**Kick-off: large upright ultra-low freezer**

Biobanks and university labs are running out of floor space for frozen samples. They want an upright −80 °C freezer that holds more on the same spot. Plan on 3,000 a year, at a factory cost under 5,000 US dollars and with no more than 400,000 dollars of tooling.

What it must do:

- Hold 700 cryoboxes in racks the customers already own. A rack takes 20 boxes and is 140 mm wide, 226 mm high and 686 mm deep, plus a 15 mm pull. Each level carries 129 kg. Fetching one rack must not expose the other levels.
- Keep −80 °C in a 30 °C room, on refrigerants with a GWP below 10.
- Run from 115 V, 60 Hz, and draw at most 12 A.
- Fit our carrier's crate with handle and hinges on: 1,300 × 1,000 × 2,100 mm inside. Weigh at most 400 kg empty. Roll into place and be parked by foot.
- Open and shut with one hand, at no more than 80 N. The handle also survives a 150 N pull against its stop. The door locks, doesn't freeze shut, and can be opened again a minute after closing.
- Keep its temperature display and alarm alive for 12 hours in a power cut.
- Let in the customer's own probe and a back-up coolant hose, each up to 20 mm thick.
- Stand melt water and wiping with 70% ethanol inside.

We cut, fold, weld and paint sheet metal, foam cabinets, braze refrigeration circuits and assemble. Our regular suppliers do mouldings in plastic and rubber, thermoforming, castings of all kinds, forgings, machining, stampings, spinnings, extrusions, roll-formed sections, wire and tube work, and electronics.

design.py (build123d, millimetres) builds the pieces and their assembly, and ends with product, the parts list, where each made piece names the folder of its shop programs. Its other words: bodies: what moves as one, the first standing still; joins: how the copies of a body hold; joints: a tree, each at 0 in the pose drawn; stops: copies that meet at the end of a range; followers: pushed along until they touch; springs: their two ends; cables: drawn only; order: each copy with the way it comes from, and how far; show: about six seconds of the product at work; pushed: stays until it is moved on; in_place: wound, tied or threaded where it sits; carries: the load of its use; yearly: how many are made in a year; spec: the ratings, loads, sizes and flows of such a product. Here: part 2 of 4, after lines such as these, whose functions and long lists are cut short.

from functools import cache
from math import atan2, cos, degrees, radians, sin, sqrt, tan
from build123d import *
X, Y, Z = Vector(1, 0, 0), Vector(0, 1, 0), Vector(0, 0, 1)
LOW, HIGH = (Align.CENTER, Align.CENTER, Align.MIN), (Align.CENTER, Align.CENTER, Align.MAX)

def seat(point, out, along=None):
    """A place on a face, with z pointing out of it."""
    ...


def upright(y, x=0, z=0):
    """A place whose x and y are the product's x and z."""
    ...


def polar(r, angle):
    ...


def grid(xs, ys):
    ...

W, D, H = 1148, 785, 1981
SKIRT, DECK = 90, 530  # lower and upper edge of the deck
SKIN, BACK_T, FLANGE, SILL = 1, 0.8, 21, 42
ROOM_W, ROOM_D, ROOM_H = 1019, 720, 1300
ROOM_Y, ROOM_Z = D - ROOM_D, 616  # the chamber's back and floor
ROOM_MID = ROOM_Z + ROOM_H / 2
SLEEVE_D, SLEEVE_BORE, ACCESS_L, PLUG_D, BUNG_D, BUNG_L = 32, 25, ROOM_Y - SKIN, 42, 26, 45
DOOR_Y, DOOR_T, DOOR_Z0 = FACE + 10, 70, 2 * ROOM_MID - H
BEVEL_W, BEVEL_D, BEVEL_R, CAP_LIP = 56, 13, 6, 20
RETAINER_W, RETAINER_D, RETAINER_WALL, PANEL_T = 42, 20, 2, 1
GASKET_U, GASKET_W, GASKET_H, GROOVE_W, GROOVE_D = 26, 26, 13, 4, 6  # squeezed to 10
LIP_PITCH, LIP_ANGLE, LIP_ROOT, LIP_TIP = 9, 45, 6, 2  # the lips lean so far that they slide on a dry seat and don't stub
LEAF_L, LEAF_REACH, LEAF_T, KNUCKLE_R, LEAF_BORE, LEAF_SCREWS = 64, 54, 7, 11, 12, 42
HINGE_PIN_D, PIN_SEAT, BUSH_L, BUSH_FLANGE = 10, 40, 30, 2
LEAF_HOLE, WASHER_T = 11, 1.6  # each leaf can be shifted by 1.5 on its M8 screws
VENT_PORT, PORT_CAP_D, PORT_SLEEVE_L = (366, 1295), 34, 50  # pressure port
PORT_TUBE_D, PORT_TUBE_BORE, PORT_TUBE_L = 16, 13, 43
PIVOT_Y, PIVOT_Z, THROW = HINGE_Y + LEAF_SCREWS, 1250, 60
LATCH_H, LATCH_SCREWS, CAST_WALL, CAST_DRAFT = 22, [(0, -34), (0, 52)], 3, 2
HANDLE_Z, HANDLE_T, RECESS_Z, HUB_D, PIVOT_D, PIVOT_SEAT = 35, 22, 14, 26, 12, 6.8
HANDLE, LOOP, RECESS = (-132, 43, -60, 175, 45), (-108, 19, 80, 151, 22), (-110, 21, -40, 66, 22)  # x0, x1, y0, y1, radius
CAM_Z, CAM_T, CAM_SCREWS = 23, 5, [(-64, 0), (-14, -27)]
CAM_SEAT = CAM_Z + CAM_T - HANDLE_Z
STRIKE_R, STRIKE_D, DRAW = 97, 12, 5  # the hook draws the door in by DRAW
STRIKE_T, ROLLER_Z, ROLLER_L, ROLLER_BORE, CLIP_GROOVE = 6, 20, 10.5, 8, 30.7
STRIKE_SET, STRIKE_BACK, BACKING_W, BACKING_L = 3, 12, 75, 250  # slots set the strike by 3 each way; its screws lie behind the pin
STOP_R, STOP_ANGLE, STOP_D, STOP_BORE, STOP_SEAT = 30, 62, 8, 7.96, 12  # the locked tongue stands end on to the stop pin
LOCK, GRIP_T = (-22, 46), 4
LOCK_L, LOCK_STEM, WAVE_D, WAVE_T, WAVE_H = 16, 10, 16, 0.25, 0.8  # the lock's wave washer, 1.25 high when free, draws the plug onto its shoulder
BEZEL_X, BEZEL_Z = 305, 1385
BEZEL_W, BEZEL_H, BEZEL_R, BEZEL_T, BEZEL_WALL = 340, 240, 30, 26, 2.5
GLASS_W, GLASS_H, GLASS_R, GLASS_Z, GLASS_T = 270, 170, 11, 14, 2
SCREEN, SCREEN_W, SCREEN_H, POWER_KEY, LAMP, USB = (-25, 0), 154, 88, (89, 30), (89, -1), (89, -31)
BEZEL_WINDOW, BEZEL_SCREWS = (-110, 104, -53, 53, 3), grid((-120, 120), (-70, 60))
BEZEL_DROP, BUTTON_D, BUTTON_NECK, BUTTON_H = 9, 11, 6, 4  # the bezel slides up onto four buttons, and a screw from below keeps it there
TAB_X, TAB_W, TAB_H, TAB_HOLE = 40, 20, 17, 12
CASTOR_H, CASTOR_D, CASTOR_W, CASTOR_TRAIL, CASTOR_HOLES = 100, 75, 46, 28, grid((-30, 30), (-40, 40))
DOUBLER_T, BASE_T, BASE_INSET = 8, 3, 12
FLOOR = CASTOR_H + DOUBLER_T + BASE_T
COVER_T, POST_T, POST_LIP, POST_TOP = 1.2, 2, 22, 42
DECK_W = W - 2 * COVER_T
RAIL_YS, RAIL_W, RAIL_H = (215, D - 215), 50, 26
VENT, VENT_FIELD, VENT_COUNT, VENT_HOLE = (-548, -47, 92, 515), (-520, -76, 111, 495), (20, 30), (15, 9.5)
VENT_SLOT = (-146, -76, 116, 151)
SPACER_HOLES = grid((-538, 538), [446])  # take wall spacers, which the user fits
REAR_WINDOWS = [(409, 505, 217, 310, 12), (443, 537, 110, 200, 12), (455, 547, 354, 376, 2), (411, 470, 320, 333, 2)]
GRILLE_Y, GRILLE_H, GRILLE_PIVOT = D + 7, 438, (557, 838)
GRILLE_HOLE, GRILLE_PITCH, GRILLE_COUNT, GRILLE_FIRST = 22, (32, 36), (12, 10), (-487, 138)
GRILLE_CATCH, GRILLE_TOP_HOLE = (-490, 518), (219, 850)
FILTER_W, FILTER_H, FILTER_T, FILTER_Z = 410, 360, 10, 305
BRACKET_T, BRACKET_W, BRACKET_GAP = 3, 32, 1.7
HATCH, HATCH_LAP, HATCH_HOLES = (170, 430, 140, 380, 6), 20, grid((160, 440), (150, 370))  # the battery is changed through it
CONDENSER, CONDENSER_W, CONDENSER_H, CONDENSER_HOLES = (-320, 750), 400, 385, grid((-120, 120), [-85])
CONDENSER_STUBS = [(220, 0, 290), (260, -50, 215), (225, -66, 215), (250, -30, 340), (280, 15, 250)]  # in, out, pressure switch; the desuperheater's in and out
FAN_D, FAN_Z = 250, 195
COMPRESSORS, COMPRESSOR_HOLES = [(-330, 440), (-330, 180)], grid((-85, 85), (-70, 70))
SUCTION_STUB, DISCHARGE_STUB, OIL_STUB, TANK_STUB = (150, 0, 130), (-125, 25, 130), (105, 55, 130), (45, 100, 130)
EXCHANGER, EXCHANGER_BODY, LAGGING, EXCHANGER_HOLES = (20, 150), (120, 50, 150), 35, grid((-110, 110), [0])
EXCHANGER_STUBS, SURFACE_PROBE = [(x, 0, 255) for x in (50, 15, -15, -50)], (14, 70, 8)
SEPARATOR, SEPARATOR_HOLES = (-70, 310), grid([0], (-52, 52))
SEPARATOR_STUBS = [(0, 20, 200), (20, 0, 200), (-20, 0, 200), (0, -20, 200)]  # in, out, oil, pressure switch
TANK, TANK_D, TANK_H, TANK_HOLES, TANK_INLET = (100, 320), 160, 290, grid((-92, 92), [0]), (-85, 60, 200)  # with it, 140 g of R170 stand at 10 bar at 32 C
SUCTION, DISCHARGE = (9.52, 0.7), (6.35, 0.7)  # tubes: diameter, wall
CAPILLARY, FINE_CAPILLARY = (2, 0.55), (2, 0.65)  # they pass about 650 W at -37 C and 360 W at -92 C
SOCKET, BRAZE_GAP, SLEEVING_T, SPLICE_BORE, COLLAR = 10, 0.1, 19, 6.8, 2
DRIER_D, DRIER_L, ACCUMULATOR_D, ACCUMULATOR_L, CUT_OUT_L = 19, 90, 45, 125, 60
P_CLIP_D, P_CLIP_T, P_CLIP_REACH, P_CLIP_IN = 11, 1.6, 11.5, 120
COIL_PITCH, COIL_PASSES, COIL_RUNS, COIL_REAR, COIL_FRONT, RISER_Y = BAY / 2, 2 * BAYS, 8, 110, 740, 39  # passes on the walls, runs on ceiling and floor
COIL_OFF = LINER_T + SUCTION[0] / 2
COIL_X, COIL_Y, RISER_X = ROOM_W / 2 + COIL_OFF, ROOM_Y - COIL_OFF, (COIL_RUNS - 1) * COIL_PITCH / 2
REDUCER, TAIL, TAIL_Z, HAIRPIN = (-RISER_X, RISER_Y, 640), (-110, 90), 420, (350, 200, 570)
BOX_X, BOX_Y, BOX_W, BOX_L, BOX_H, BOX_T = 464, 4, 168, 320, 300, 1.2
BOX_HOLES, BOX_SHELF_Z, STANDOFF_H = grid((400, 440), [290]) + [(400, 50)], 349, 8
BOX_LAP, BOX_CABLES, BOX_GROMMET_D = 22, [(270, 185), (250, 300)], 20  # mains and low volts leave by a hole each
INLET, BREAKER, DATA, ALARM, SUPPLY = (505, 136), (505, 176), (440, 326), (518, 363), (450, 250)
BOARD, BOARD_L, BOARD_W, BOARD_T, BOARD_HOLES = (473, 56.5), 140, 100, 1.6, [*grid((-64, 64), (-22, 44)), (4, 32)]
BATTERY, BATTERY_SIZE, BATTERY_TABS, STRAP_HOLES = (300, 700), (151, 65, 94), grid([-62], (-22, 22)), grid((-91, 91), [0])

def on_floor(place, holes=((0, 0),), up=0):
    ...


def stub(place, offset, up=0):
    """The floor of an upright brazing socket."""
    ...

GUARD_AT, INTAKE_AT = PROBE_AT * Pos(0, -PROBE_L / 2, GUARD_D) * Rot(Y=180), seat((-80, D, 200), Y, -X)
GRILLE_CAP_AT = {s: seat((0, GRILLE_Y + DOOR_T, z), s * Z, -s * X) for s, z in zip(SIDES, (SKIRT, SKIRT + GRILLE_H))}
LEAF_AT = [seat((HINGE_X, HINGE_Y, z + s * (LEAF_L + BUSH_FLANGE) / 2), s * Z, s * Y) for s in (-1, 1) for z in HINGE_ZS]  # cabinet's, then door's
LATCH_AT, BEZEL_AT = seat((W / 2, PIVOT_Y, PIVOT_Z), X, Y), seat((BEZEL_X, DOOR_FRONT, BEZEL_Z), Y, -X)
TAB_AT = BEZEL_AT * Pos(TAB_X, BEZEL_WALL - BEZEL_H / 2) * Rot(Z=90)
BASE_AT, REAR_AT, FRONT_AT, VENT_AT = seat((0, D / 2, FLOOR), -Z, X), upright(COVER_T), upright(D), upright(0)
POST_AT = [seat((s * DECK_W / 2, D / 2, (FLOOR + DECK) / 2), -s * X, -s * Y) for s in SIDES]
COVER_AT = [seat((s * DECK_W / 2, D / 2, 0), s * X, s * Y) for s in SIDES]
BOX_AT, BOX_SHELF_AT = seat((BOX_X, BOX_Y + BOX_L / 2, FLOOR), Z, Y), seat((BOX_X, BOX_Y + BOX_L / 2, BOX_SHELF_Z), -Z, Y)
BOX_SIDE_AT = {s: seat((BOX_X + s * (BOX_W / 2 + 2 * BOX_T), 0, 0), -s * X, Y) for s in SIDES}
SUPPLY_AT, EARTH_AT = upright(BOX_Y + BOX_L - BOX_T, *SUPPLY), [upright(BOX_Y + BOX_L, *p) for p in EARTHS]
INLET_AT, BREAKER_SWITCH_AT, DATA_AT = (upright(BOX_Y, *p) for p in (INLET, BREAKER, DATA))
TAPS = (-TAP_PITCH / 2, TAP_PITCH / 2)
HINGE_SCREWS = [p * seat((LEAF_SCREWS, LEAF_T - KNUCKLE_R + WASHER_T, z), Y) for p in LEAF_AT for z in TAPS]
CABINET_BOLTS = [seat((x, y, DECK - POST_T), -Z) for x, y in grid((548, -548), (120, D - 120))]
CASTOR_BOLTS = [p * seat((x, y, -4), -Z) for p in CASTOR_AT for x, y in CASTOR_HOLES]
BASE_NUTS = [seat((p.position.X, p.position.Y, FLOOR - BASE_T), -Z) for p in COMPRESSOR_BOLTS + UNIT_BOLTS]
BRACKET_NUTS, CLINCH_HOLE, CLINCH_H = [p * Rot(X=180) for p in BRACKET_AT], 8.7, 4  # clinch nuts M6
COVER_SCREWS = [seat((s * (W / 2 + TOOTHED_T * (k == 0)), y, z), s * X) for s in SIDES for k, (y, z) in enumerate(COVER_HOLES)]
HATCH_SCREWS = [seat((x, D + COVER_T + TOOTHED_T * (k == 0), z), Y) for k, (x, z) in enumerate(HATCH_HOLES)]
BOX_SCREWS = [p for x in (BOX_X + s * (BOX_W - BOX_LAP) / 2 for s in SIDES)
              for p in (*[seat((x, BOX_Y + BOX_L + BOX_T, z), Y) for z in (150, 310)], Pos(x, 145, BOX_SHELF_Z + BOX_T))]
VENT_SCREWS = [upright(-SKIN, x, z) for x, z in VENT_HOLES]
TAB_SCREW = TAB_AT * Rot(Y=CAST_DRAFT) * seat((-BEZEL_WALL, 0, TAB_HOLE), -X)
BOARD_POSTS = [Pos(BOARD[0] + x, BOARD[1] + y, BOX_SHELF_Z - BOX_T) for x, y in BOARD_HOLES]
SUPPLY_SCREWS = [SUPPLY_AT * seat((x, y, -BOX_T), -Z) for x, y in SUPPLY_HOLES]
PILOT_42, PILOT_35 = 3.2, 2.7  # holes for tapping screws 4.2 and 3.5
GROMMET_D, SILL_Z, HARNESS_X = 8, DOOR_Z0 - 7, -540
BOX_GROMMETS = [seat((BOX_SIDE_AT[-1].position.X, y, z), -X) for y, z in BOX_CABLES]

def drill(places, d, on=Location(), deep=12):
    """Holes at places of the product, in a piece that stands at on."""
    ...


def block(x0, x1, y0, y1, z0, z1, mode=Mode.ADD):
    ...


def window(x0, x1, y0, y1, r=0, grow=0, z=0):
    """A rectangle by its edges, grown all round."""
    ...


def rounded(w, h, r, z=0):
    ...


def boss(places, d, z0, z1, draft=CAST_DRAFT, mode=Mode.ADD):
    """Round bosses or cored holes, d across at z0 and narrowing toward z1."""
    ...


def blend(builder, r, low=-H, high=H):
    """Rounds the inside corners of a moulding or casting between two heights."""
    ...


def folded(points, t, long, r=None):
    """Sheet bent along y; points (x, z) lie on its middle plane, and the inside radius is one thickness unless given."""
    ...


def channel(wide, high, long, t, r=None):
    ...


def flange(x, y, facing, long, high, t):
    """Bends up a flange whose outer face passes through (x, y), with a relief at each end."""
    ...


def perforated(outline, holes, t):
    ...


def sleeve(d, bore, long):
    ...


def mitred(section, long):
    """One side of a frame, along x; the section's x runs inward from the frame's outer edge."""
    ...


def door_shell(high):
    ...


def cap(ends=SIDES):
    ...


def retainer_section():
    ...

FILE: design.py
def gasket_section():
    """Three leaning lips on a back, and a dart that snaps into the retainer's groove."""
    back = 2.5
    lean = (GASKET_H - back) * tan(radians(LIP_ANGLE))
    with BuildSketch() as section:
        with Locations((GASKET_U, 0)):
            Rectangle(GASKET_W, back, align=(Align.CENTER, Align.MAX))
            Rectangle(GROOVE_W - 0.2, RETAINER_WALL, align=(Align.CENTER, Align.MIN))
            with Locations((0, RETAINER_WALL)):
                Trapezoid(GROOVE_W + 1.4, GROOVE_D - RETAINER_WALL, 75, align=(Align.CENTER, Align.MIN))
            with GridLocations(LIP_PITCH, 0, 3, 1):
                Polygon((LIP_ROOT / 2, -back), (-LIP_ROOT / 2, -back), (-lean - LIP_TIP / 2, -GASKET_H), (LIP_TIP / 2 - lean, -GASKET_H), align=None)
    return section.sketch


def make_retainer(long):
    return mitred(retainer_section(), long)


def make_gasket(long):
    return mitred(gasket_section(), long)


def leaf_section():
    with BuildSketch() as section:
        Circle(KNUCKLE_R)
        add(window(0, LEAF_REACH, -KNUCKLE_R, LEAF_T - KNUCKLE_R))
        fillet(section.vertices().filter_by(lambda v: v.X > 1), 2)
        Circle(LEAF_BORE / 2 - 0.5, mode=Mode.SUBTRACT)
    return section.sketch


def make_hinge_leaf():
    with BuildPart() as leaf:
        extrude(leaf_section(), LEAF_L / 2, both=True)
        with Locations(seat((0, 0, -LEAF_L / 2), -Z)):  # the step keeps the pin from sinking
            Hole(LEAF_BORE / 2, PIN_SEAT)
        drill(HINGE_SCREWS[:2], LEAF_HOLE, LEAF_AT[0])
    return leaf.part


HINGE_PIN_PROFILE = [(LEAF_BORE / 2 - 0.5, -PIN_SEAT - 1), (LEAF_BORE / 2 + 0.02, 1 - PIN_SEAT), (LEAF_BORE / 2 + 0.02, -1), (HINGE_PIN_D / 2 - 0.04, -1),
                     (HINGE_PIN_D / 2 - 0.04, 30), (HINGE_PIN_D / 2 - 1, 32)]


def turned(profile, bore=0):
    with BuildPart() as piece:
        with BuildSketch(Plane.XZ):
            Polygon((bore / 2, profile[0][1]), *profile, (bore / 2, profile[-1][1]), align=None)
        revolve(axis=Axis.Z)
    return piece.part


def make_hinge_pin():
    return turned(HINGE_PIN_PROFILE)


def make_hinge_bush():
    return turned([(10, 0), (10, BUSH_FLANGE), (LEAF_BORE / 2, BUSH_FLANGE), (LEAF_BORE / 2, BUSH_L)], HINGE_PIN_D)


def make_port_sleeve():
    return sleeve(SLEEVE_D, SLEEVE_BORE, PORT_SLEEVE_L)


def make_port_tube():
    return sleeve(PORT_TUBE_D, PORT_TUBE_BORE, PORT_TUBE_L)


def make_port_cap():
    """The pressure port's nylon grid, on the chamber side."""
    with BuildPart() as grid_cap:
        Cylinder(PORT_CAP_D / 2, 2, align=LOW)
        chamfer(grid_cap.edges().sort_by(Axis.Z)[-1], 1)
        boss([(0, 0)], SLEEVE_BORE - 0.2, 0, -7, 0.6)
        boss([(0, 0)], SLEEVE_BORE - 3.6, -7, 0, 1, Mode.SUBTRACT)
        with PolarLocations(6.5, 6):
            Hole(2.2)
    return grid_cap.part


def make_copper_wool():  # a springy mesh, 15 across when free, that cap and bezel keep in its tube
    with BuildPart() as wool:
        Cylinder(PORT_TUBE_BORE / 2 + 0.045, 18, align=LOW)
        with PolarLocations(3.6, 4):
            Hole(1.8)
    return wool.part


def grille_holes():
    (x0, z0), (dx, dz) = GRILLE_FIRST, GRILLE_PITCH
    return [(x0 + i * dx, z0 + (k + i % 2 / 2) * dz - SKIRT - GRILLE_H / 2) for i in range(GRILLE_COUNT[0]) for k in range(GRILLE_COUNT[1])]


def make_grille():
    with BuildPart() as grille:
        add(door_shell(GRILLE_H))
        with Locations(*grille_holes()):
            Cylinder(GRILLE_HOLE / 2, 4 * SKIN, mode=Mode.SUBTRACT)
    return grille.part


def make_grille_cap(s):
    with BuildPart() as sheet:
        add(cap())
        drill([Pos(*GRILLE_PIVOT, GRILLE_CAP_AT[s].position.Z)], 6.3, GRILLE_CAP_AT[s])
        if s < 0:
            flange(0, DOOR_T, 90, W - 2 * BEVEL_W, CAP_LIP, SKIN)  # the magnet holds this lip
            drill([Pos(*GRILLE_TOP_HOLE, SKIRT + GRILLE_H)], 10, GRILLE_CAP_AT[s])
    return sheet.part


def make_grille_bracket():
    x = D - GRILLE_PIVOT[1] + BRACKET_T / 2
    with BuildPart() as bracket:
        add(folded([(x, 30), (x, BRACKET_T / 2), (12, BRACKET_T / 2)], BRACKET_T, BRACKET_W))
        Hole(CLINCH_HOLE / 2)
    return bracket.part


def make_air_filter():
    with BuildPart() as air_filter:
        Box(FILTER_W, FILTER_H, FILTER_T, align=HIGH)
        block(-FILTER_W / 2, 2 - FILTER_W / 2, -20, 20, -FILTER_T - 25, 0)  # pull tab
    return air_filter.part


def make_filter_rail():
    t = COVER_T
    return folded([(-16, t / 2), (-t / 2, t / 2), (-t / 2, FILTER_T + 2 * t), (12, FILTER_T + 2 * t)], t, FILTER_W)


# ---------------------------------------------------------------- latch
def tapered(plan, z0, z1, grow=0, draft=CAST_DRAFT, edge=0):
    """A block on plan (x0, x1, y0, y1, radius) that narrows from z0 toward z1; edge rounds its top."""
    with BuildPart() as body:
        loft([window(*plan, grow, z0), window(*plan, grow - abs(z1 - z0) * sin(radians(draft)), z1)], ruled=True)
        if edge:
            fillet(body.edges().group_by(Axis.Z)[-1], edge)
    return body.part


def ribs(runs, z0, z1):
    """Cast ribs from point to point, narrowing from z0 toward z1."""
    for a, b in runs:
        run = Vector(b) - Vector(a)
        add(seat((*a, 0), Z, run) * tapered((0, run.length, -CAST_WALL / 2, CAST_WALL / 2, 0), z0, z1))


def ceiling(builder, z):
    return builder.faces().filter_by(Plane.XY).sort_by(lambda f: abs(f.center().Z - z))[0]


LATCH_PLAN, STOP = (-33, 30, -55, 72, 14), polar(STOP_R, STOP_ANGLE)


def latch_base_casting():
    with BuildPart() as base:
        add(tapered(LATCH_PLAN, 0, LATCH_H, edge=4))
        add(tapered(LATCH_PLAN, 0, LATCH_H - CAST_WALL, -CAST_WALL, edge=1.5), mode=Mode.SUBTRACT)
        ribs([(LATCH_SCREWS[0], LATCH_SCREWS[1]), ((-31, 0), (28, 0)), ((0, 34), (28, 19))], LATCH_H - 1, 8)
        boss(LATCH_SCREWS, 23, LATCH_H - 1, 0)
        boss(LATCH_SCREWS, 17.5, LATCH_H, CAST_WALL, mode=Mode.SUBTRACT)
        boss(LATCH_SCREWS, 9, CAST_WALL, 0, mode=Mode.SUBTRACT)
        boss([(0, 0)], 21, LATCH_H - 1, 4)
        boss([(0, 0)], 8.2, LATCH_H, 4, mode=Mode.SUBTRACT)
        boss([STOP], 17, LATCH_H - 1, 4)
        boss([STOP], 6.4, LATCH_H, 4, mode=Mode.SUBTRACT)
        blend(base, 0.6)
    return base.part


def make_latch_base():
    with BuildPart() as base:
        add(latch_base_casting())
        Hole(5)  # M10, for the pivot
        with Locations((*STOP, LATCH_H)):
            Hole(STOP_BORE / 2, STOP_SEAT)
        with Locations((*STOP, LATCH_H - STOP_SEAT)):  # the drill's point
            Cone(0, STOP_BORE / 2, 0.3 * STOP_BORE, align=HIGH, mode=Mode.SUBTRACT)
    return base.part


def handle_casting():
    wall, hub, under, hem = CAST_WALL, LATCH_H + 0.2 - HANDLE_Z, RECESS_Z - 1, CAM_Z - HANDLE_Z
    with BuildPart() as skirt:  # hides the cam from the front
        add(tapered(HANDLE, 0, hem))
        add(tapered(HANDLE, 0, hem, -wall, -CAST_DRAFT), mode=Mode.SUBTRACT)
        add(tapered((-30, 60, -70, 70, 5), 0, hem, draft=20), mode=Mode.INTERSECT)
    with BuildPart() as handle:
        add(tapered(HANDLE, 0, HANDLE_T, edge=5))
        add(tapered(HANDLE, 0, HANDLE_T - wall, -wall, edge=2), mode=Mode.SUBTRACT)
        add([tapered(LOOP, 0, HANDLE_T - 1, wall, -CAST_DRAFT), tapered(RECESS, RECESS_Z - wall, HANDLE_T - 1, wall, -CAST_DRAFT), skirt.part])
        add([tapered(LOOP, 0, HANDLE_T, 0, -CAST_DRAFT), tapered(RECESS, RECESS_Z, HANDLE_T, 0, -CAST_DRAFT)], mode=Mode.SUBTRACT)
        fillet(handle.edges().filter_by_position(Axis.Z, RECESS_Z - 0.01, RECESS_Z + 0.01).filter_by(Plane.XY), 2)
        fillet([e for wire in ceiling(handle, HANDLE_T - wall).inner_wires() for e in wire.edges()], 1)
        x, y = CAM_SCREWS[1]
        ribs([((RECESS[0], 0), (RECESS[1], 0)), ((0, 0), (0, RECESS[3] - 1)), ((0, 0), (1.4 * x, 1.4 * y)), grid([CAM_SCREWS[0][0]], RECESS[2:4])], under, 1)
        boss([(0, 0)], HUB_D, under, hub)
        boss([(0, 0)], 20, RECESS_Z, PIVOT_SEAT, mode=Mode.SUBTRACT)  # the pivot's head lies sunk
        boss([(0, 0)], PIVOT_D - 0.6, hub, PIVOT_SEAT, mode=Mode.SUBTRACT)
        boss(CAM_SCREWS, 11, under, CAM_SEAT)
        blend(handle, 0.6, low=0.5)
        boss(CAM_SCREWS, 4, CAM_SEAT, CAM_SEAT + 11, 1.5, Mode.SUBTRACT)
        with BuildSketch(Plane.XY.offset(RECESS_Z)), Locations(Location(LOCK, STOP_ANGLE)):  # double-D hole of a 19 mm cam lock
            Circle(9.6)
            Rectangle(20, 16.2, mode=Mode.INTERSECT)
        extrude(amount=-CAST_WALL, mode=Mode.SUBTRACT)
    return handle.part


def make_handle():
    with BuildPart() as handle:
        add(handle_casting())
        Hole(PIVOT_D / 2)
        with Locations(*[(x, y, CAM_SEAT) for x, y in CAM_SCREWS]):
            Cylinder(2.5, 13, align=LOW, mode=Mode.SUBTRACT)  # M5
            Cylinder(2.1, 15, align=LOW, mode=Mode.SUBTRACT)
    return handle.part


def make_grip():
    """Lines the loop's front and upper bar, and covers their hollow side."""
    with BuildPart() as grip:
        add([extrude(window(*LOOP, 0.7), HANDLE_T, dir=Z, mode=Mode.PRIVATE), tapered(LOOP, 0, -3, 22)])
        add(tapered(LOOP, -3, HANDLE_T, -GRIP_T, -CAST_DRAFT), mode=Mode.SUBTRACT)
        with BuildSketch(Plane.XY.offset(-3)):
            Polygon((-10, LOOP[2] + 22), (60, LOOP[2] + 22), (60, 190), (LOOP[0] + 22, 190), (LOOP[0] + 22, 125), align=None)
        extrude(amount=HANDLE_T + 3, dir=Z, mode=Mode.INTERSECT)
    return grip.part


def cam_blank():
    """The hook comes down behind the strike's roller, draws the door in on a ramp and ends on a dwell."""
    flank, rim = STRIKE_R + STRIKE_D / 2, STRIKE_R + 21
    with BuildPart() as cam:
        with BuildSketch() as outline:
            with BuildLine():
                Polyline(polar(STRIKE_R - 8, 178), polar(STRIKE_R - 10, 190), polar(44, 262), (22, -14), polar(44, 38), polar(48, 95), polar(rim, 167))
                RadiusArc(polar(rim, 167), polar(rim, 205), -rim)
                Polyline(polar(rim, 205), polar(flank + 10, 205), polar(flank + DRAW, 201))
                RadiusArc(polar(flank + DRAW, 201), polar(flank, 186), 200)
                RadiusArc(polar(flank, 186), polar(flank, 178), flank)
                ThreePointArc(polar(flank, 178), polar(STRIKE_R - 1, 174), polar(STRIKE_R - 8, 178))
            make_face()
            fillet(outline.vertices().filter_by(lambda v: v.X > -50 or v.Y > 20), 8)
            Circle(HUB_D / 2, mode=Mode.SUBTRACT)
            with BuildLine(mode=Mode.PRIVATE) as track:  # its ends meet the stop pin
                CenterArc((0, 0), STOP_R, STOP_ANGLE + 0.5, THROW - 1)
            SlotArc(track.wire(), STOP_D + 0.5, mode=Mode.SUBTRACT)
        extrude(amount=CAM_T, dir=Z)
    return cam.part


def make_latch_cam():
    with BuildPart() as cam:
        add(cam_blank())
        with Locations(*[seat((x, y, 0), -Z) for x, y in CAM_SCREWS]):
            CounterSinkHole(2.75, 5.6, counter_sink_angle=90)
    return cam.part


def make_strike_plate():
    with BuildPart() as plate:
        with BuildSketch():
            add(window(-28, 17, TAPS[0] - 14, TAPS[1] + 14, 6))
            Circle(STRIKE_D / 2 + 0.05, mode=Mode.SUBTRACT)
            with Locations(*grid([-STRIKE_BACK], TAPS)):
                SlotCenterToCenter(2 * STRIKE_SET, 9, mode=Mode.SUBTRACT)
        extrude(amount=STRIKE_T)
    return plate.part


JOURNAL_R, GROOVE_R, CLIP_GROOVE_W, STRIKE_TOP = ROLLER_BORE / 2 - 0.03, 3.5, 0.95, 33  # groove for an E-clip DIN 6799 7
STRIKE_PROFILE = [(STRIKE_D / 2, 1), (STRIKE_D / 2, ROLLER_Z), (JOURNAL_R, ROLLER_Z), (JOURNAL_R, STRIKE_TOP - 0.4), (JOURNAL_R - 0.4, STRIKE_TOP)]


def make_strike_pin():
    with BuildPart() as pin:
        add(turned(STRIKE_PROFILE))
        with Locations((0, 0, CLIP_GROOVE)):
            add(sleeve(STRIKE_D, 2 * GROOVE_R, CLIP_GROOVE_W), mode=Mode.SUBTRACT)
    return pin.part


def make_e_clip():
    with BuildPart() as clip:
        add(sleeve(14, 2 * GROOVE_R, 0.9))
        block(0, 7, -2.9, 2.9, 0, 1, Mode.SUBTRACT)
    return clip.part


def make_lock_barrel():
    with BuildPart() as barrel:
        Cylinder(9.5, LOCK_L, align=HIGH)
        Box(19, 16, 2 * LOCK_L, mode=Mode.INTERSECT)
        Cone(11.5, 10.5, 2.5, align=LOW)
        CounterBoreHole(LOCK_STEM / 2 + 0.05, 6.55, LOCK_L - 1)
    return barrel.part


def make_lock_plug():  # with the key in, its wafers lie flush and are drawn as one with it
    with BuildPart() as plug:
        Cylinder(LOCK_STEM / 2, LOCK_L + WAVE_H, align=HIGH)
        with Locations((0, 0, 2.5)):
            Cylinder(6.5, LOCK_L + 1.5, align=HIGH)
            Box(2.3, 7.8, 33, mode=Mode.SUBTRACT)
    return plug.part


def make_lock_washer():
    rise = (WAVE_H - WAVE_T) / 2
    rims = [Edge.make_spline([(*polar(r, a), rise + polar(rise, 3 * a)[0]) for a in range(0, 360, 10)], periodic=True) for r in (LOCK_STEM / 2 + 0.1, WAVE_D / 2)]
    with BuildPart() as washer:
        extrude(Face.make_surface_from_curves(*rims), WAVE_T, dir=Z)
    return washer.part


def make_lock_tongue():
    with BuildPart() as tongue:
        with BuildSketch(Plane.XY.offset(-LOCK_L - WAVE_H)):
            Circle(8)
            Rectangle(35, 16, align=(Align.MIN, Align.CENTER))
        extrude(amount=-2)
    return tongue.part


def make_key():
    with BuildPart() as key:
        with BuildSketch(Plane.YZ):
            with Locations((0, -4)):
                Rectangle(7.5, 19)
            with Locations((0, 15)):
                Ellipse(11, 12)
            with Locations((0, 22)):
                Circle(2.5, mode=Mode.SUBTRACT)
        extrude(amount=1, both=True)
    return key.part


# ---------------------------------------------------------------- display
def bezel_dish(under=0):
    """The slope from the rim down to the face plate's seat, or what lies a wall's thickness under it."""
    rim = rounded(BEZEL_W - 5, BEZEL_H - 5, BEZEL_R - 2.5, BEZEL_T - under)
    foot = rounded(GLASS_W + 2 * under + 1, GLASS_H + 2 * under + 1, GLASS_R + under, GLASS_Z + GLASS_T - 0.7 * under)
    with BuildPart() as dish:
        loft([rim, foot], ruled=True)
        extrude(foot, GLASS_T + 0.3 * under, dir=-Z, taper=3)
    return dish.part


def keyhole_plan(wide, z=0):
    with BuildSketch() as plan:
        with Locations(*[(x, y + BEZEL_DROP / 2) for x, y in BEZEL_SCREWS]):
            SlotCenterToCenter(BEZEL_DROP, wide, 90)
    return plan.sketch.moved(Pos(Z=z))


def bezel_moulding():
    wall = BEZEL_WALL
    with BuildPart() as room:
        extrude(rounded(BEZEL_W - 2 * wall, BEZEL_H - 2 * wall, BEZEL_R - wall), BEZEL_T - wall, dir=Z, taper=2)
        add(bezel_dish(wall), mode=Mode.SUBTRACT)
    with BuildPart() as bezel:
        extrude(rounded(BEZEL_W, BEZEL_H, BEZEL_R), BEZEL_T, dir=Z, taper=2)
        add([bezel_dish(), room.part], mode=Mode.SUBTRACT)
        extrude(keyhole_plan(BUTTON_D + 7, GLASS_Z - 1), GLASS_Z - 1, dir=-Z, taper=2)
        blend(bezel, 0.7, high=GLASS_Z - 1)
        extrude(keyhole_plan(BUTTON_D + 2.5, GLASS_Z), GLASS_Z - wall, dir=-Z, taper=2, mode=Mode.SUBTRACT)
        extrude(keyhole_plan(BUTTON_NECK + 0.4), wall, dir=Z, mode=Mode.SUBTRACT)
        with Locations(*[(x, y + BEZEL_DROP) for x, y in BEZEL_SCREWS]):
            Cylinder(BUTTON_D / 2 + 0.3, wall, align=LOW, mode=Mode.SUBTRACT)
        extrude(window(*BEZEL_WINDOW, z=GLASS_Z), wall, dir=-Z, mode=Mode.SUBTRACT)
        with Locations((BEZEL_X - VENT_PORT[0], -BEZEL_H / 2)):  # lets air in to the pressure port
            Box(60, 12, 2 * wall, mode=Mode.SUBTRACT)
    return bezel.part


def make_bezel():
    with BuildPart() as bezel:
        add(bezel_moulding())
        drill([TAB_SCREW], 4.8, BEZEL_AT, 4)
    return bezel.part


def make_bezel_tab():
    t, lean = COVER_T, tan(radians(CAST_DRAFT))
    with BuildPart() as tab:
        add(folded([(TAB_H, t / 2), (t / 2 * (1 + lean), t / 2), (t / 2 + TAB_H * lean, TAB_H)], t, TAB_W))
        drill([TAB_SCREW], PILOT_42, TAB_AT, 5)
    return tab.part


def make_bezel_button():
    neck = BEZEL_WALL + 0.1
    return turned([(BUTTON_NECK / 2, 0), (BUTTON_NECK / 2, neck), (BUTTON_D / 2, neck), (BUTTON_D / 2, BUTTON_H)], 4.3)


def make_face_plate():
    with BuildPart() as plate:
        with BuildSketch():
            RectangleRounded(GLASS_W, GLASS_H, GLASS_R)
            with Locations(SCREEN):
                Rectangle(SCREEN_W + 0.4, SCREEN_H + 0.4, mode=Mode.SUBTRACT)
            with Locations(LAMP):
                Circle(1.6, mode=Mode.SUBTRACT)
            with Locations(USB):
                Rectangle(13.5, 6.5, mode=Mode.SUBTRACT)
        extrude(amount=GLASS_T)
    return plate.part


def make_display():
    with BuildPart() as display:
        Box(SCREEN_W + 12, SCREEN_H + 12, 10, align=HIGH)
        Box(SCREEN_W, SCREEN_H, GLASS_T, align=LOW)
    return display.part


def make_lamp():
    with BuildPart() as lamp:
        Cylinder(1.5, 5.2, align=LOW)
        fillet(lamp.edges().sort_by(Axis.Z)[-1], 1.4)
        Cylinder(1.9, 1, align=LOW)
        Box(3, 0.5, 4, align=HIGH)
    return lamp.part


def make_usb_socket():
    with BuildPart() as socket:
        Box(22, 14, 12, align=HIGH)
        Box(12.5, 5.1, 9, align=HIGH, mode=Mode.SUBTRACT)  # USB-A
        block(-5.55, 5.55, 0.3, 2.14, -9, -1.1)  # its tongue
    return socket.part


def make_usb_cap():
    with BuildPart() as cap_piece:
        with BuildSketch():
            RectangleRounded(19, 18, 3)
            with Locations((0, -9)):
                Circle(7)
        extrude(amount=2.5)
        extrude(rounded(13, 6, 0.6), GLASS_T, dir=-Z, taper=1)
        extrude(window(-6.4, 6.4, -2.7, 0.45, 0.6), GLASS_T + 5, dir=-Z, taper=1)  # plugs the socket below its tongue
    return cap_piece.part


# ---------------------------------------------------------------- deck
def make_base():
    with BuildPart() as base:
        add(channel(D - 2 * BASE_INSET, FLOOR - SKIRT - COVER_T, DECK_W, BASE_T), rotation=(0, 0, 90))
        drill(BASE_NUTS, CLINCH_HOLE, BASE_AT)
        drill(CASTOR_BOLTS, 10, BASE_AT, 17)
    return base.part


def make_doubler():
    """Reaches from the castor to under the side frame."""
    with BuildPart() as plate:
        extrude(rounded(84, 124, 6), DOUBLER_T, dir=Z)
        with Locations(*CASTOR_HOLES):
            Hole(4)  # M8
    return plate.part


def make_cross_rail():
    return channel(RAIL_W, RAIL_H, DECK_W - 2, BASE_T)


def make_side_frame():
    t, long, high = POST_T, D - 2 * COVER_T, DECK - FLOOR
    with BuildPart() as post:
        add(channel(long, POST_LIP, high - 6 * t, t))
        y = (high - t) / 2
        add(folded([(-y, POST_LIP), (-y, t / 2), (y, t / 2), (y, POST_TOP)], t, long - 6 * t), rotation=(0, 0, 90))
        extrude(rounded(long - 90, high - 70, 15), t, dir=Z, mode=Mode.SUBTRACT)
        drill(COVER_SCREWS[:6], PILOT_42, POST_AT[0])
        drill(CABINET_BOLTS[:2], 7, POST_AT[0])
    return post.part


def deck_panel(inward):
    """A panel with its lower edge folded under the base."""
    t = COVER_T
    return folded([(DECK, t / 2), (SKIRT + t / 2, t / 2), (SKIRT + t / 2, t / 2 + inward * 15)], t, DECK_W).rotate(Axis.Z, 90)


def make_rear_panel():
    with BuildPart() as panel:
        add(deck_panel(-1))
        for plan in [(*VENT_FIELD, 3), *REAR_WINDOWS]:
            extrude(window(*plan), COVER_T, dir=Z, mode=Mode.SUBTRACT)
        drill(VENT_SCREWS, PILOT_42, REAR_AT, 3)
        drill([upright(0, *p) for p in SPACER_HOLES], CLINCH_HOLE, REAR_AT)
    return panel.part


def make_front_panel():
    with BuildPart() as panel:
        add(deck_panel(1))
        extrude(window(CONDENSER[0] - 190, CONDENSER[0] + 190, FILTER_Z - 165, FILTER_Z + 165, 6), COVER_T, dir=Z, mode=Mode.SUBTRACT)
        extrude(window(*HATCH), COVER_T, dir=Z, mode=Mode.SUBTRACT)
        drill(HATCH_SCREWS, PILOT_42, FRONT_AT, 4)
        drill([INTAKE_AT], GROMMET_D, FRONT_AT, 4)
    return panel.part


def make_hatch():
    with BuildPart() as hatch:
        extrude(window(*HATCH, HATCH_LAP), COVER_T, dir=-Z)
        drill(HATCH_SCREWS, 5, FRONT_AT)
    return hatch.part


def vent_holes():
    (x0, x1, z0, z1), (nx, nz) = VENT_FIELD, VENT_COUNT
    field = grid([x0 + (i + 0.5) * (x1 - x0) / nx for i in range(nx)], [z0 + (k + 0.5) * (z1 - z0) / nz for k in range(nz)])
    return [(x, z) for x, z in field if x < VENT_SLOT[0] - 20 or z > VENT_SLOT[3] + 20]


def make_vent():
    hole = rounded(*VENT_HOLE, 0).face()
    with BuildPart() as vent:
        add(perforated(window(*VENT), [Pos(p) * hole for p in vent_holes()] + [window(*VENT_SLOT).face()], SKIN))
        drill(VENT_SCREWS, 5, VENT_AT)
        drill([upright(0, *SPACER_HOLES[0])], 7, VENT_AT)
    return vent.part


def make_side_cover():
    with BuildPart() as cover:
        block(-D / 2, D / 2, SKIRT, DECK - 0.5, 0, COVER_T)
        drill(COVER_SCREWS[:6], 5, COVER_AT[0])
    return cover.part


def make_castor_plate():
    with BuildPart() as plate:
        extrude(rounded(85, 100, 8), 4, dir=-Z)
        with Locations(*CASTOR_HOLES):
            Hole(4.5)
        Cylinder(30, 10, align=HIGH)
        Cylinder(7, 20.2, align=HIGH)  # king pin
        with Locations((0, 0, -20.2)):
            Cylinder(10, 3, align=HIGH)
    return plate.part


AXLE, PEDAL = Vector(-CASTOR_TRAIL, 0, CASTOR_D / 2 - CASTOR_H), Vector(-52, 0, -26)
BRAKE, NOSE_L, NOSE_R, SHOE_R, SHOE_ANGLE = 15, 11, 0.75, 2, 127  # the pedal's nose snaps past a vee in a leaf spring, which then presses its shoe on the tread
SPRING_L, SPRING_W, SPRING_T, SPRING_TAIL, VEE, PRELOAD = 15, 44, 0.8, 12, 2, 0.4  # the leaf is drawn free
NOSE = polar(NOSE_L, 90 - BRAKE / 2)
VEE_Z = PEDAL.Z + NOSE[1] + sqrt((NOSE_R + 2 * SPRING_T) ** 2 - NOSE[0] ** 2) - 1.5 * SPRING_T * sqrt(2) - PRELOAD


def make_castor_spring():
    with BuildPart() as leaf:
        add(folded([(-VEE, VEE), (0, 0), (VEE, VEE), (SPRING_L + SPRING_TAIL, VEE)], SPRING_T, SPRING_W))
        with Locations(*grid([SPRING_L + SPRING_TAIL / 2], (-SPRING_W / 4, SPRING_W / 4))):
            Hole(2)  # rivets
    return Pos(PEDAL.X, 0, VEE_Z) * leaf.part


def make_castor_fork():
    with BuildPart() as fork:
        with BuildSketch(Plane.XZ):
            Polygon((30, -16), (-58, -16), (-58, -34), (AXLE.X - 12, AXLE.Z - 12), (AXLE.X + 12, AXLE.Z - 12), (30, -26), align=None)
        extrude(amount=CASTOR_W / 2 + 3.5, both=True)
        block(-60, 40, -CASTOR_W / 2 - 0.5, CASTOR_W / 2 + 0.5, -CASTOR_H, -20, Mode.SUBTRACT)
        with Locations((0, 0, -10.1)):
            Cylinder(30, 5.9, align=HIGH)
        Hole(7.1, 20)
        block(-60, PEDAL.X + 2.1, -CASTOR_W / 2 - 0.5, CASTOR_W / 2 + 0.5, -20, 0, Mode.SUBTRACT)  # this edge stops the nose when the brake is off
        block(PEDAL.X + SPRING_L, -18, -CASTOR_W / 2, CASTOR_W / 2, -16, -10.6)
        add(make_castor_spring(), mode=Mode.SUBTRACT)
        for at, d in ((AXLE, 12), (PEDAL, 5)):
            with Locations(seat(at, Y)):
                Cylinder(d / 2, CASTOR_W + 7)
    return fork.part


def make_castor_wheel():
    with BuildPart() as wheel:
        with Locations(seat(AXLE, Y)):
            Cylinder(CASTOR_D / 2, CASTOR_W + 0.6)
            Cylinder(6.1, CASTOR_W + 0.6, mode=Mode.SUBTRACT)
        fillet(wheel.edges().filter_by(GeomType.CIRCLE).sort_by(SortBy.RADIUS)[-2:], 4)
    return wheel.part

def make_castor_pedal():
    with BuildPart() as pedal:
        with BuildSketch(Plane.XZ), Locations((PEDAL.X, PEDAL.Z)):
            Circle(4.5)
            Rectangle(40, 3, align=(Align.MAX, Align.CENTER))
            SlotCenterPoint(Vector(NOSE) / 2, NOSE, 2 * NOSE_R)
            with Locations(Rot(Z=-BRAKE) * Pos(AXLE.X - PEDAL.X, AXLE.Z - PEDAL.Z) * Pos(polar(CASTOR_D / 2 + SHOE_R, SHOE_ANGLE))):
                Circle(SHOE_R)
            Circle(2.6, mode=Mode.SUBTRACT)
        extrude(amount=CASTOR_W / 2 + 0.3, both=True)
    return pedal.part


# ---------------------------------------------------------------- refrigeration
COIL_R, LAGGED_R, HOT_R = 25, 30, 20  # bend radii
BESIDE = (SUCTION[0] + CAPILLARY[0]) / 2  # a capillary is soldered along its suction line
CLIPPED_Z, SUCTION_Z = DECK - P_CLIP_D / 2, 460


def tube(points, d, wall, r, square=False):
    with BuildPart() as pipe:
        with BuildLine() as path:
            FilletPolyline(*points, radius=r)
        with BuildSketch(Plane(points[0], z_dir=Vector(points[1]) - Vector(points[0]))):
            Rectangle(d, d) if square else Circle(d / 2)
            if wall:
                Circle(d / 2 - wall, mode=Mode.SUBTRACT)
        sweep(path=path.wire())
    return pipe.part


def meander(s):
    """Front to back and across the ceiling (1) or back across the floor (-1), from and to the plane of the riser."""
    z = ROOM_MID + s * (ROOM_H / 2 + COIL_OFF)
    points = [(s * (k * COIL_PITCH - RISER_X), y, z) for k in range(COIL_RUNS) for y in (COIL_REAR, COIL_FRONT)[::1 - k % 2 * 2]]
    return [(-s * RISER_X, RISER_Y, z), *points[1:-1], (s * RISER_X, RISER_Y, z)]


def serpentine():
    """Up behind the liner, over the ceiling, down the walls in passes from side to side, under the floor, and round a hairpin beside the capillary."""
    x, points = -COIL_X, [REDUCER, *meander(1), (RISER_X, RISER_Y, PASS_ZS[0]), (RISER_X - 100, COIL_Y, PASS_ZS[0])]
    for z, below in zip(PASS_ZS, PASS_ZS[1:]):
        points += [(x, COIL_Y, z), (x, COIL_FRONT, z), (x, COIL_FRONT, below), (x, COIL_Y, below)]
        x = -x
    (x, y, z), floor = HAIRPIN, meander(-1)[:-1]
    return [*points, (RISER_X - 100, COIL_Y, PASS_ZS[-1]), (RISER_X, RISER_Y, PASS_ZS[-1]), *floor, (-RISER_X, y + 100, floor[0][2]),
            (-RISER_X, y, z), HAIRPIN, (x, TAIL[1], z), (*TAIL, z), (*TAIL, TAIL_Z + COLLAR / 2)]


def lengths(path, splices):
    """The path, cut where a splice's collar lies on a leg that runs forward."""
    runs = [[path[0]]]
    for a, b in zip(path, path[1:]):
        for x, y, z in splices:
            if (a[0], a[2]) == (b[0], b[2]) == (x, z) and a[1] < y < b[1]:
                runs[-1].append((x, y - COLLAR / 2, z))
                runs.append([(x, y + COLLAR / 2, z)])
        runs[-1].append(b)
    return runs


def arch(start, end, z, *over):
    """From one socket up to height z, across, and down into another."""
    return [start, (start.X, start.Y, z), *[(x, y, z) for x, y in over], (end.X, end.Y, z), end]


def clips(line):
    """The places of two P-clips under the cabinet, near the ends of the line's level run."""
    a, b = [Vector(x, y, DECK) for x, y, _ in LINES[line][2][1:3]]
    way = (b - a).normalized()
    return [seat(p, -Z, way.cross(Z)) for p in (a + way * P_CLIP_IN, b - way * P_CLIP_IN)]


COILS = [stub(CONDENSER, p) for p in CONDENSER_STUBS]
COOLER = [stub(EXCHANGER, p) for p in EXCHANGER_STUBS]
OIL = [stub(SEPARATOR, p) for p in SEPARATOR_STUBS]
DRIERS, CUT_OUTS, ACCUMULATORS = [COILS[1], COOLER[3]], [COILS[2], OIL[3]], [stub(at, SUCTION_STUB) for at in COMPRESSORS]
DRIER_TOPS, ACCUMULATOR_TOPS = [p + DRIER_L * Z for p in DRIERS], [p + ACCUMULATOR_L * Z for p in ACCUMULATORS]
PASS_ZS = [ROOM_Z + ROOM_H - (k + 0.5) * COIL_PITCH for k in range(COIL_PASSES)]
SPLICES = [(meander(1)[12][0], 200, meander(1)[12][2]), *[(COIL_X, 690, z) for z in PASS_ZS[1:-1:2]], (meander(-1)[4][0], 165, meander(-1)[4][2])]
EVAPORATOR_PATH = serpentine()
LENGTHS = lengths(EVAPORATOR_PATH, SPLICES)  # 6 m at most; brazed and leak-tested with helium before they are foamed in
ELBOW, UNDER = (COOLER[0].X, ACCUMULATORS[0].Y), HAIRPIN[2] - BESIDE
LINES = {  # tube, bend radius, path
    "First discharge line": (DISCHARGE, HOT_R, arch(stub(COMPRESSORS[0], DISCHARGE_STUB), COILS[0], CLIPPED_Z)),
    "First suction line": (SUCTION, LAGGED_R, arch(ACCUMULATOR_TOPS[0], COOLER[0], SUCTION_Z, ELBOW)),
    "First capillary": (CAPILLARY, LAGGED_R, arch(DRIER_TOPS[0], COOLER[1], SUCTION_Z + BESIDE, (ACCUMULATORS[0].X + 50, ELBOW[1]), ELBOW, (ELBOW[0], COOLER[0].Y + 70))),
    "Oil return": (DISCHARGE, HOT_R, arch(OIL[2], stub(COMPRESSORS[1], OIL_STUB), 370)),
    "Tank line": (DISCHARGE, HOT_R, arch(stub(TANK, TANK_INLET), stub(COMPRESSORS[1], TANK_STUB), 345)),
    "Hot gas line": (DISCHARGE, HOT_R, arch(OIL[1], COOLER[2], 410)),
    "Second suction line": (SUCTION, LAGGED_R, [*arch(ACCUMULATOR_TOPS[1], Vector(ACCUMULATORS[1].X, 40, 330), 440), (*TAIL, 330), (*TAIL, TAIL_Z - COLLAR / 2)]),
    "Second discharge line": (DISCHARGE, HOT_R, arch(stub(COMPRESSORS[1], DISCHARGE_STUB), COILS[3], CLIPPED_Z)),
    "Cooled gas line": (DISCHARGE, HOT_R, arch(COILS[4], OIL[0], CLIPPED_Z)),
    "Second capillary": (FINE_CAPILLARY, COIL_R, arch(DRIER_TOPS[1], Vector(REDUCER) + 20 * Z, UNDER, (DRIERS[1].X + 60, TAIL[1]), (HAIRPIN[0], TAIL[1]), HAIRPIN[:2], (-360, HAIRPIN[1]))),
    **{f"Evaporator {name}": (SUCTION, COIL_R, LENGTHS[k]) for name, k in (("inlet", 0), ("top", 1), ("loop", 2), ("bottom", -2), ("outlet", -1))}}
P_CLIP_AT = [p for name in ("First discharge", "Second discharge", "Cooled gas") for p in clips(f"{name} line")]
CLIP_SCREWS = [p * Pos(P_CLIP_REACH, 0, P_CLIP_T) for p in P_CLIP_AT]
SPIGOT_R, COLLAR_R = (SUCTION[0] - BRAZE_GAP) / 2 - SUCTION[1], SUCTION[0] / 2
REDUCER_PROFILE = [(COLLAR_R, -3), (COLLAR_R, 0), (SPIGOT_R, 0), (SPIGOT_R, 8), (SPIGOT_R - 0.5, 9)]
SPLICE_HALF = [(COLLAR_R, COLLAR / 2), (SPIGOT_R, COLLAR / 2), (SPIGOT_R, COLLAR / 2 + SOCKET - 0.3), (SPIGOT_R - 0.3, COLLAR / 2 + SOCKET)]
COOLER_TOP = FLOOR + 3 + 2 * LAGGING + EXCHANGER_BODY[2]


def make_line(name):
    size, r, points = LINES[name]
    return tube(points, *size, r)


def make_sleeving(name, end_z, beside=None):
    """Foam pipe lagging from the accumulator to the next insulation, glued shut at both ends. The compressors' stubs are taped, which isn't drawn"""
    (d, _), r, (start, *middle, _) = LINES[name]
    with BuildPart() as lagging:
        add(tube([start + SOCKET * Z, *middle, (*middle[-1][:2], end_z)], d + 2 * SLEEVING_T, SLEEVING_T, r))
        if beside:
            add(tube(LINES[beside][2], CAPILLARY[0] + 1, 0, r), mode=Mode.SUBTRACT)
    return lagging.part


def make_vessel_lagging(d, long):
    return sleeve(d + 2 * SLEEVING_T, d, long)


def make_splice():
    """Both tubes seat on its collar."""
    return turned([(r, -z) for r, z in SPLICE_HALF[::-1]] + SPLICE_HALF, SPLICE_BORE)


def make_reducer():
    return turned(REDUCER_PROFILE, CAPILLARY[0] + BRAZE_GAP)


def make_p_clip():
    with BuildPart() as p_clip:
        block(0, P_CLIP_REACH + 6, -6, 6, 0, P_CLIP_T)
        with Locations(seat((0, 0, P_CLIP_D / 2), Y)):
            Cylinder(P_CLIP_D / 2, 12)
            Cylinder(DISCHARGE[0] / 2, 12, mode=Mode.SUBTRACT)
        with Locations((P_CLIP_REACH, 0)):
            Hole(2.4)
    return p_clip.part


def make_cut_out():
    return turned([(DISCHARGE[0] / 2, 0), (DISCHARGE[0] / 2, 25), (11, 28), (11, CUT_OUT_L)])


def socket(top, size, long):
    """An upright stub of a bought unit, bored for the tube that is brazed in."""
    with Locations(top):
        Cylinder(size[0] / 2 + 1.5, long, align=HIGH)
        Cylinder((size[0] + BRAZE_GAP) / 2, SOCKET, align=HIGH, mode=Mode.SUBTRACT)
        Cone(size[0] / 2, size[0] / 2 + 1, 1.5, align=HIGH, mode=Mode.SUBTRACT)  # the mouth leads the tube in
        Cylinder(size[0] / 2 - size[1], long - 2, align=HIGH, mode=Mode.SUBTRACT)


def side_socket(top, size):
    """On an elbow from a round shell."""
    x, y, z = top
    with Locations(seat((0.8 * x, 0.8 * y, z - 35), (x, y, 0))):
        Cylinder(4, 0.4 * Vector(x, y).length)
    socket(top, size, 40)


def make_compressor(stage):
    stubs = [(SUCTION_STUB, SUCTION), (DISCHARGE_STUB, DISCHARGE), (OIL_STUB, DISCHARGE), (TANK_STUB, DISCHARGE)][:2 * stage]
    with BuildPart() as compressor:
        with BuildSketch(Plane.XY.offset(24)):
            Ellipse(105, 80)
        extrude(amount=200)
        fillet(compressor.edges().group_by(Axis.Z)[-1], 45)
        block(-100, 100, -85, 85, 22, 25)
        block(-55, 55, -120, -70, 70, 170)  # the variable-speed drive
        with Locations(seat((0, 75, 160), Y)):
            Cylinder(DISCHARGE[0] / 2, 45, align=LOW)  # process tube, sealed after charging
        with Locations(*COMPRESSOR_HOLES):
            Cylinder(12, 22, align=LOW)  # rubber feet with steel sleeves
            Cylinder(3.3, 60, mode=Mode.SUBTRACT)
        for top, size in stubs:
            side_socket(top, size)
    return compressor.part


def make_condenser():
    """Coil, fan shroud and motor; the air comes in at +y. A second circuit cools the second stage's gas to 40 C, so that the exchanger gets 460 W."""
    half = CONDENSER_W / 2
    with BuildPart() as condenser:
        block(-half, half, -75, 33, 0, CONDENSER_H)
        with Locations((0, 0, FAN_Z)), GridLocations(10, 0, 38, 1):  # the gaps between the fins
            Box(6, 70, CONDENSER_H - 40, mode=Mode.SUBTRACT)
        block(2 - half, half - 2, -73, -30, 2, CONDENSER_H - 2, Mode.SUBTRACT)
        block(-half + 20, half - 20, -98, -75, 0, 2)
        with Locations(*CONDENSER_HOLES):
            Cylinder(3.3, 6, mode=Mode.SUBTRACT)
        with Locations(seat((0, -75, FAN_Z), -Y, X)):
            for r in range(FAN_D // 2 + 5, 50, -12):  # the fan's guard
                Cylinder(r, 6, mode=Mode.SUBTRACT)
                Cylinder(r - 9, 2, align=HIGH)
            Box(FAN_D + 40, 14, 4, align=LOW)
            Cylinder(45, 60, align=LOW)
            Cylinder(4, 36, align=HIGH)
        for (x, y, z), long in zip(CONDENSER_STUBS, (30, 170, 30, 30, 30)):
            block(half - 1, x, y - 3, y + 3, z - long, z - long + 6)
            socket((x, y, z), DISCHARGE, long)
    return condenser.part


def make_fan():
    with BuildPart() as fan:
        with PolarLocations(0, 5), Locations(Location((FAN_D / 4 + 6, 0, 0), (30, 0, 0))):
            Box(FAN_D / 2 - 20, 55, 1.5)
        Cylinder(24, 30)
        Hole(4.05)
    return fan.part


def make_exchanger():
    w, d, h = EXCHANGER_BODY
    with BuildPart() as exchanger:
        block(-120, 120, -15, 15, 0, 3)
        with Locations(*EXCHANGER_HOLES):
            Hole(3.3)
        Cylinder(10, LAGGING + 4, align=LOW)
        block(-w / 2, w / 2, -d / 2, d / 2, LAGGING + 3, LAGGING + 3 + h)
        for top, size in zip(EXCHANGER_STUBS, (SUCTION, CAPILLARY, DISCHARGE, DISCHARGE)):
            socket(top, size, 80)
    return exchanger.part


def lagging_body():
    w, d, h = EXCHANGER_BODY
    with BuildPart() as body:
        extrude(rounded(w + 2 * LAGGING, h + 2 * LAGGING, 10), d / 2 + LAGGING, dir=Z, taper=1.5)
    return body.part


def make_lagging():
    """One of two like foam shells round the cascade exchanger."""
    w, d, h = EXCHANGER_BODY
    with BuildPart() as lagging:
        add(lagging_body())
        extrude(rounded(w + 4, h + 2, 3), d / 2 + 0.5, dir=Z, taper=1.5, mode=Mode.SUBTRACT)
        extrude(rounded(SURFACE_PROBE[0] + 4, SURFACE_PROBE[1] + 4, 2), d / 2 + SURFACE_PROBE[2] + 1, dir=Z, taper=1.5, mode=Mode.SUBTRACT)
        with Locations(*[seat((x, h / 2, 0), Y) for x, _, _ in EXCHANGER_STUBS]):
            Cylinder(6, 2 * LAGGING + 2, mode=Mode.SUBTRACT)
        with Locations(seat((0, -h / 2, 0), Y)):
            Cylinder(10.5, 2 * LAGGING + 2, mode=Mode.SUBTRACT)
    return lagging.part


def make_separator():
    with BuildPart() as separator:
        Cylinder(38, 175, align=LOW)
        fillet(separator.edges().sort_by(Axis.Z)[-1], 10)
        block(-15, 15, -62, 62, 0, 3)
        with Locations(*SEPARATOR_HOLES):
            Hole(3.3)
        for top in SEPARATOR_STUBS:
            socket(top, DISCHARGE, 30)
    return separator.part


def make_tank():
    with BuildPart() as tank:
        Cylinder(TANK_D / 2, TANK_H, align=LOW)
        fillet(tank.edges().filter_by(GeomType.CIRCLE), 25)
        Box(TANK_D + 44, 30, 3, align=LOW)
        with Locations(*TANK_HOLES):
            Hole(3.3)
        side_socket(TANK_INLET, DISCHARGE)
    return tank.part


def make_vessel(d, long, below, above):
    """A drier or accumulator: its lower stub goes into a socket, its upper one takes a tube."""
    r = below[0] / 2
    with BuildPart() as vessel:
        add(turned([(r, 0), (r, 22), (d / 2, 32), (d / 2, long - 18), (above[0] / 2 + 1.5, long - 8)], above[0] - 2 * above[1]))
        socket((0, 0, long + SOCKET), above, 19)
    return vessel.part


# ---------------------------------------------------------------- electrics
def box_vent_holes():
    x0, x1, z0, z1, _ = REAR_WINDOWS[0]
    return [upright(BOX_Y, (x0 + x1) / 2 + 10 * i, (z0 + z1) / 2 + 10 * k) for i, k in grid(range(-4, 5), range(-4, 5))]


def make_electrical_box():
    on, x = BOX_AT.inverse(), (BOX_L - BOX_T) / 2
    cut_outs = [(box_vent_holes(), 7, 7), ([INLET_AT], 32.5, 24.5), ([BREAKER_SWITCH_AT], 30.2, 22.2), ([DATA_AT], 52, 9), ([upright(BOX_Y, *ALARM)], 16, 16)]
    with BuildPart() as box:
        add(folded([(-x, BOX_H), (-x, BOX_T / 2), (x, BOX_T / 2), (x, BOX_SHELF_Z - FLOOR)], BOX_T, BOX_W))
        for places, w, h in cut_outs:
            with Locations(*[on * p for p in places]):
                Box(w, h, 4 * BOX_T, mode=Mode.SUBTRACT)
        drill(on_floor((0, 0), BOX_HOLES), 7, BOX_AT)
        drill(SUPPLY_SCREWS, 3.4, BOX_AT)
        drill(EARTH_AT, 4, BOX_AT)
        drill(BOX_SCREWS[:2] + BOX_SCREWS[3:5], PILOT_42, BOX_AT)
    return box.part


def make_box_shelf():
    with BuildPart() as shelf:
        add(channel(BOX_L - 2 * BOX_T, 13, BOX_W, BOX_T))
        drill(BOARD_POSTS, 4.2, BOX_SHELF_AT)
        drill(BOX_SCREWS[2::3], PILOT_42, BOX_SHELF_AT)
    return shelf.part


def make_box_side(s):
    """The lid (1) and the side that the cables leave by (-1) shut the mains parts off from the deck; the box breathes through its rear."""
    t, front, top = BOX_T, BOX_Y + BOX_L + BOX_T, BOX_SHELF_Z + BOX_T
    with BuildPart() as side:
        block(BOX_Y, front, *sorted((-s * FLOOR, -s * top)), 0, t)
        flange(front, -s * (FLOOR + top) / 2, 0, top - FLOOR - 20, BOX_LAP, t)
        flange(front - 105, -s * top, -90 * s, 190, BOX_LAP, t)
        drill(BOX_SCREWS[:3] if s > 0 else BOX_SCREWS[3:], 5, BOX_SIDE_AT[s], 4)
        if s < 0:
            drill(BOX_GROMMETS, BOX_GROMMET_D, BOX_SIDE_AT[s])
    return side.part


def make_control_board():
    with BuildPart() as board:
        Box(BOARD_L, BOARD_W, BOARD_T, align=LOW)
        with Locations(*BOARD_HOLES):
            Hole(1.6)
    return board.part


def make_battery_strap():
    x, y = [(size + BOX_T) / 2 + 0.6 for size in BATTERY_SIZE[:2]]
    z, foot = BATTERY_SIZE[2] + BOX_T / 2, STRAP_HOLES[1][0] + 10
    with BuildPart() as strap:
        add(folded([(-foot, BOX_T / 2), (-x, BOX_T / 2), (-x, z), (x, z), (x, BOX_T / 2), (foot, BOX_T / 2)], BOX_T, 30))
        add(folded([(-y, z - 20), (-y, z), (y, z), (y, z - 20)], BOX_T, 40), rotation=(0, 0, 90))
        with Locations(*STRAP_HOLES):
            Hole(3.5)
    return strap.part


def make_battery():
    with BuildPart() as battery:
        Box(*BATTERY_SIZE, align=LOW)
        fillet(battery.edges().group_by(Axis.Z)[-1], 2)
        with Locations(*[(x, y, BATTERY_SIZE[2]) for x, y in BATTERY_TABS]):
            Box(6.3, 0.8, 8, align=LOW)
    return battery.part


def make_battery_fuse():
    with BuildPart() as holder:
        Box(24, 11, 30, align=LOW)
        Box(6.3, 0.76, 8, align=LOW, mode=Mode.SUBTRACT)  # push-on 6.3 x 0.8
    return holder.part
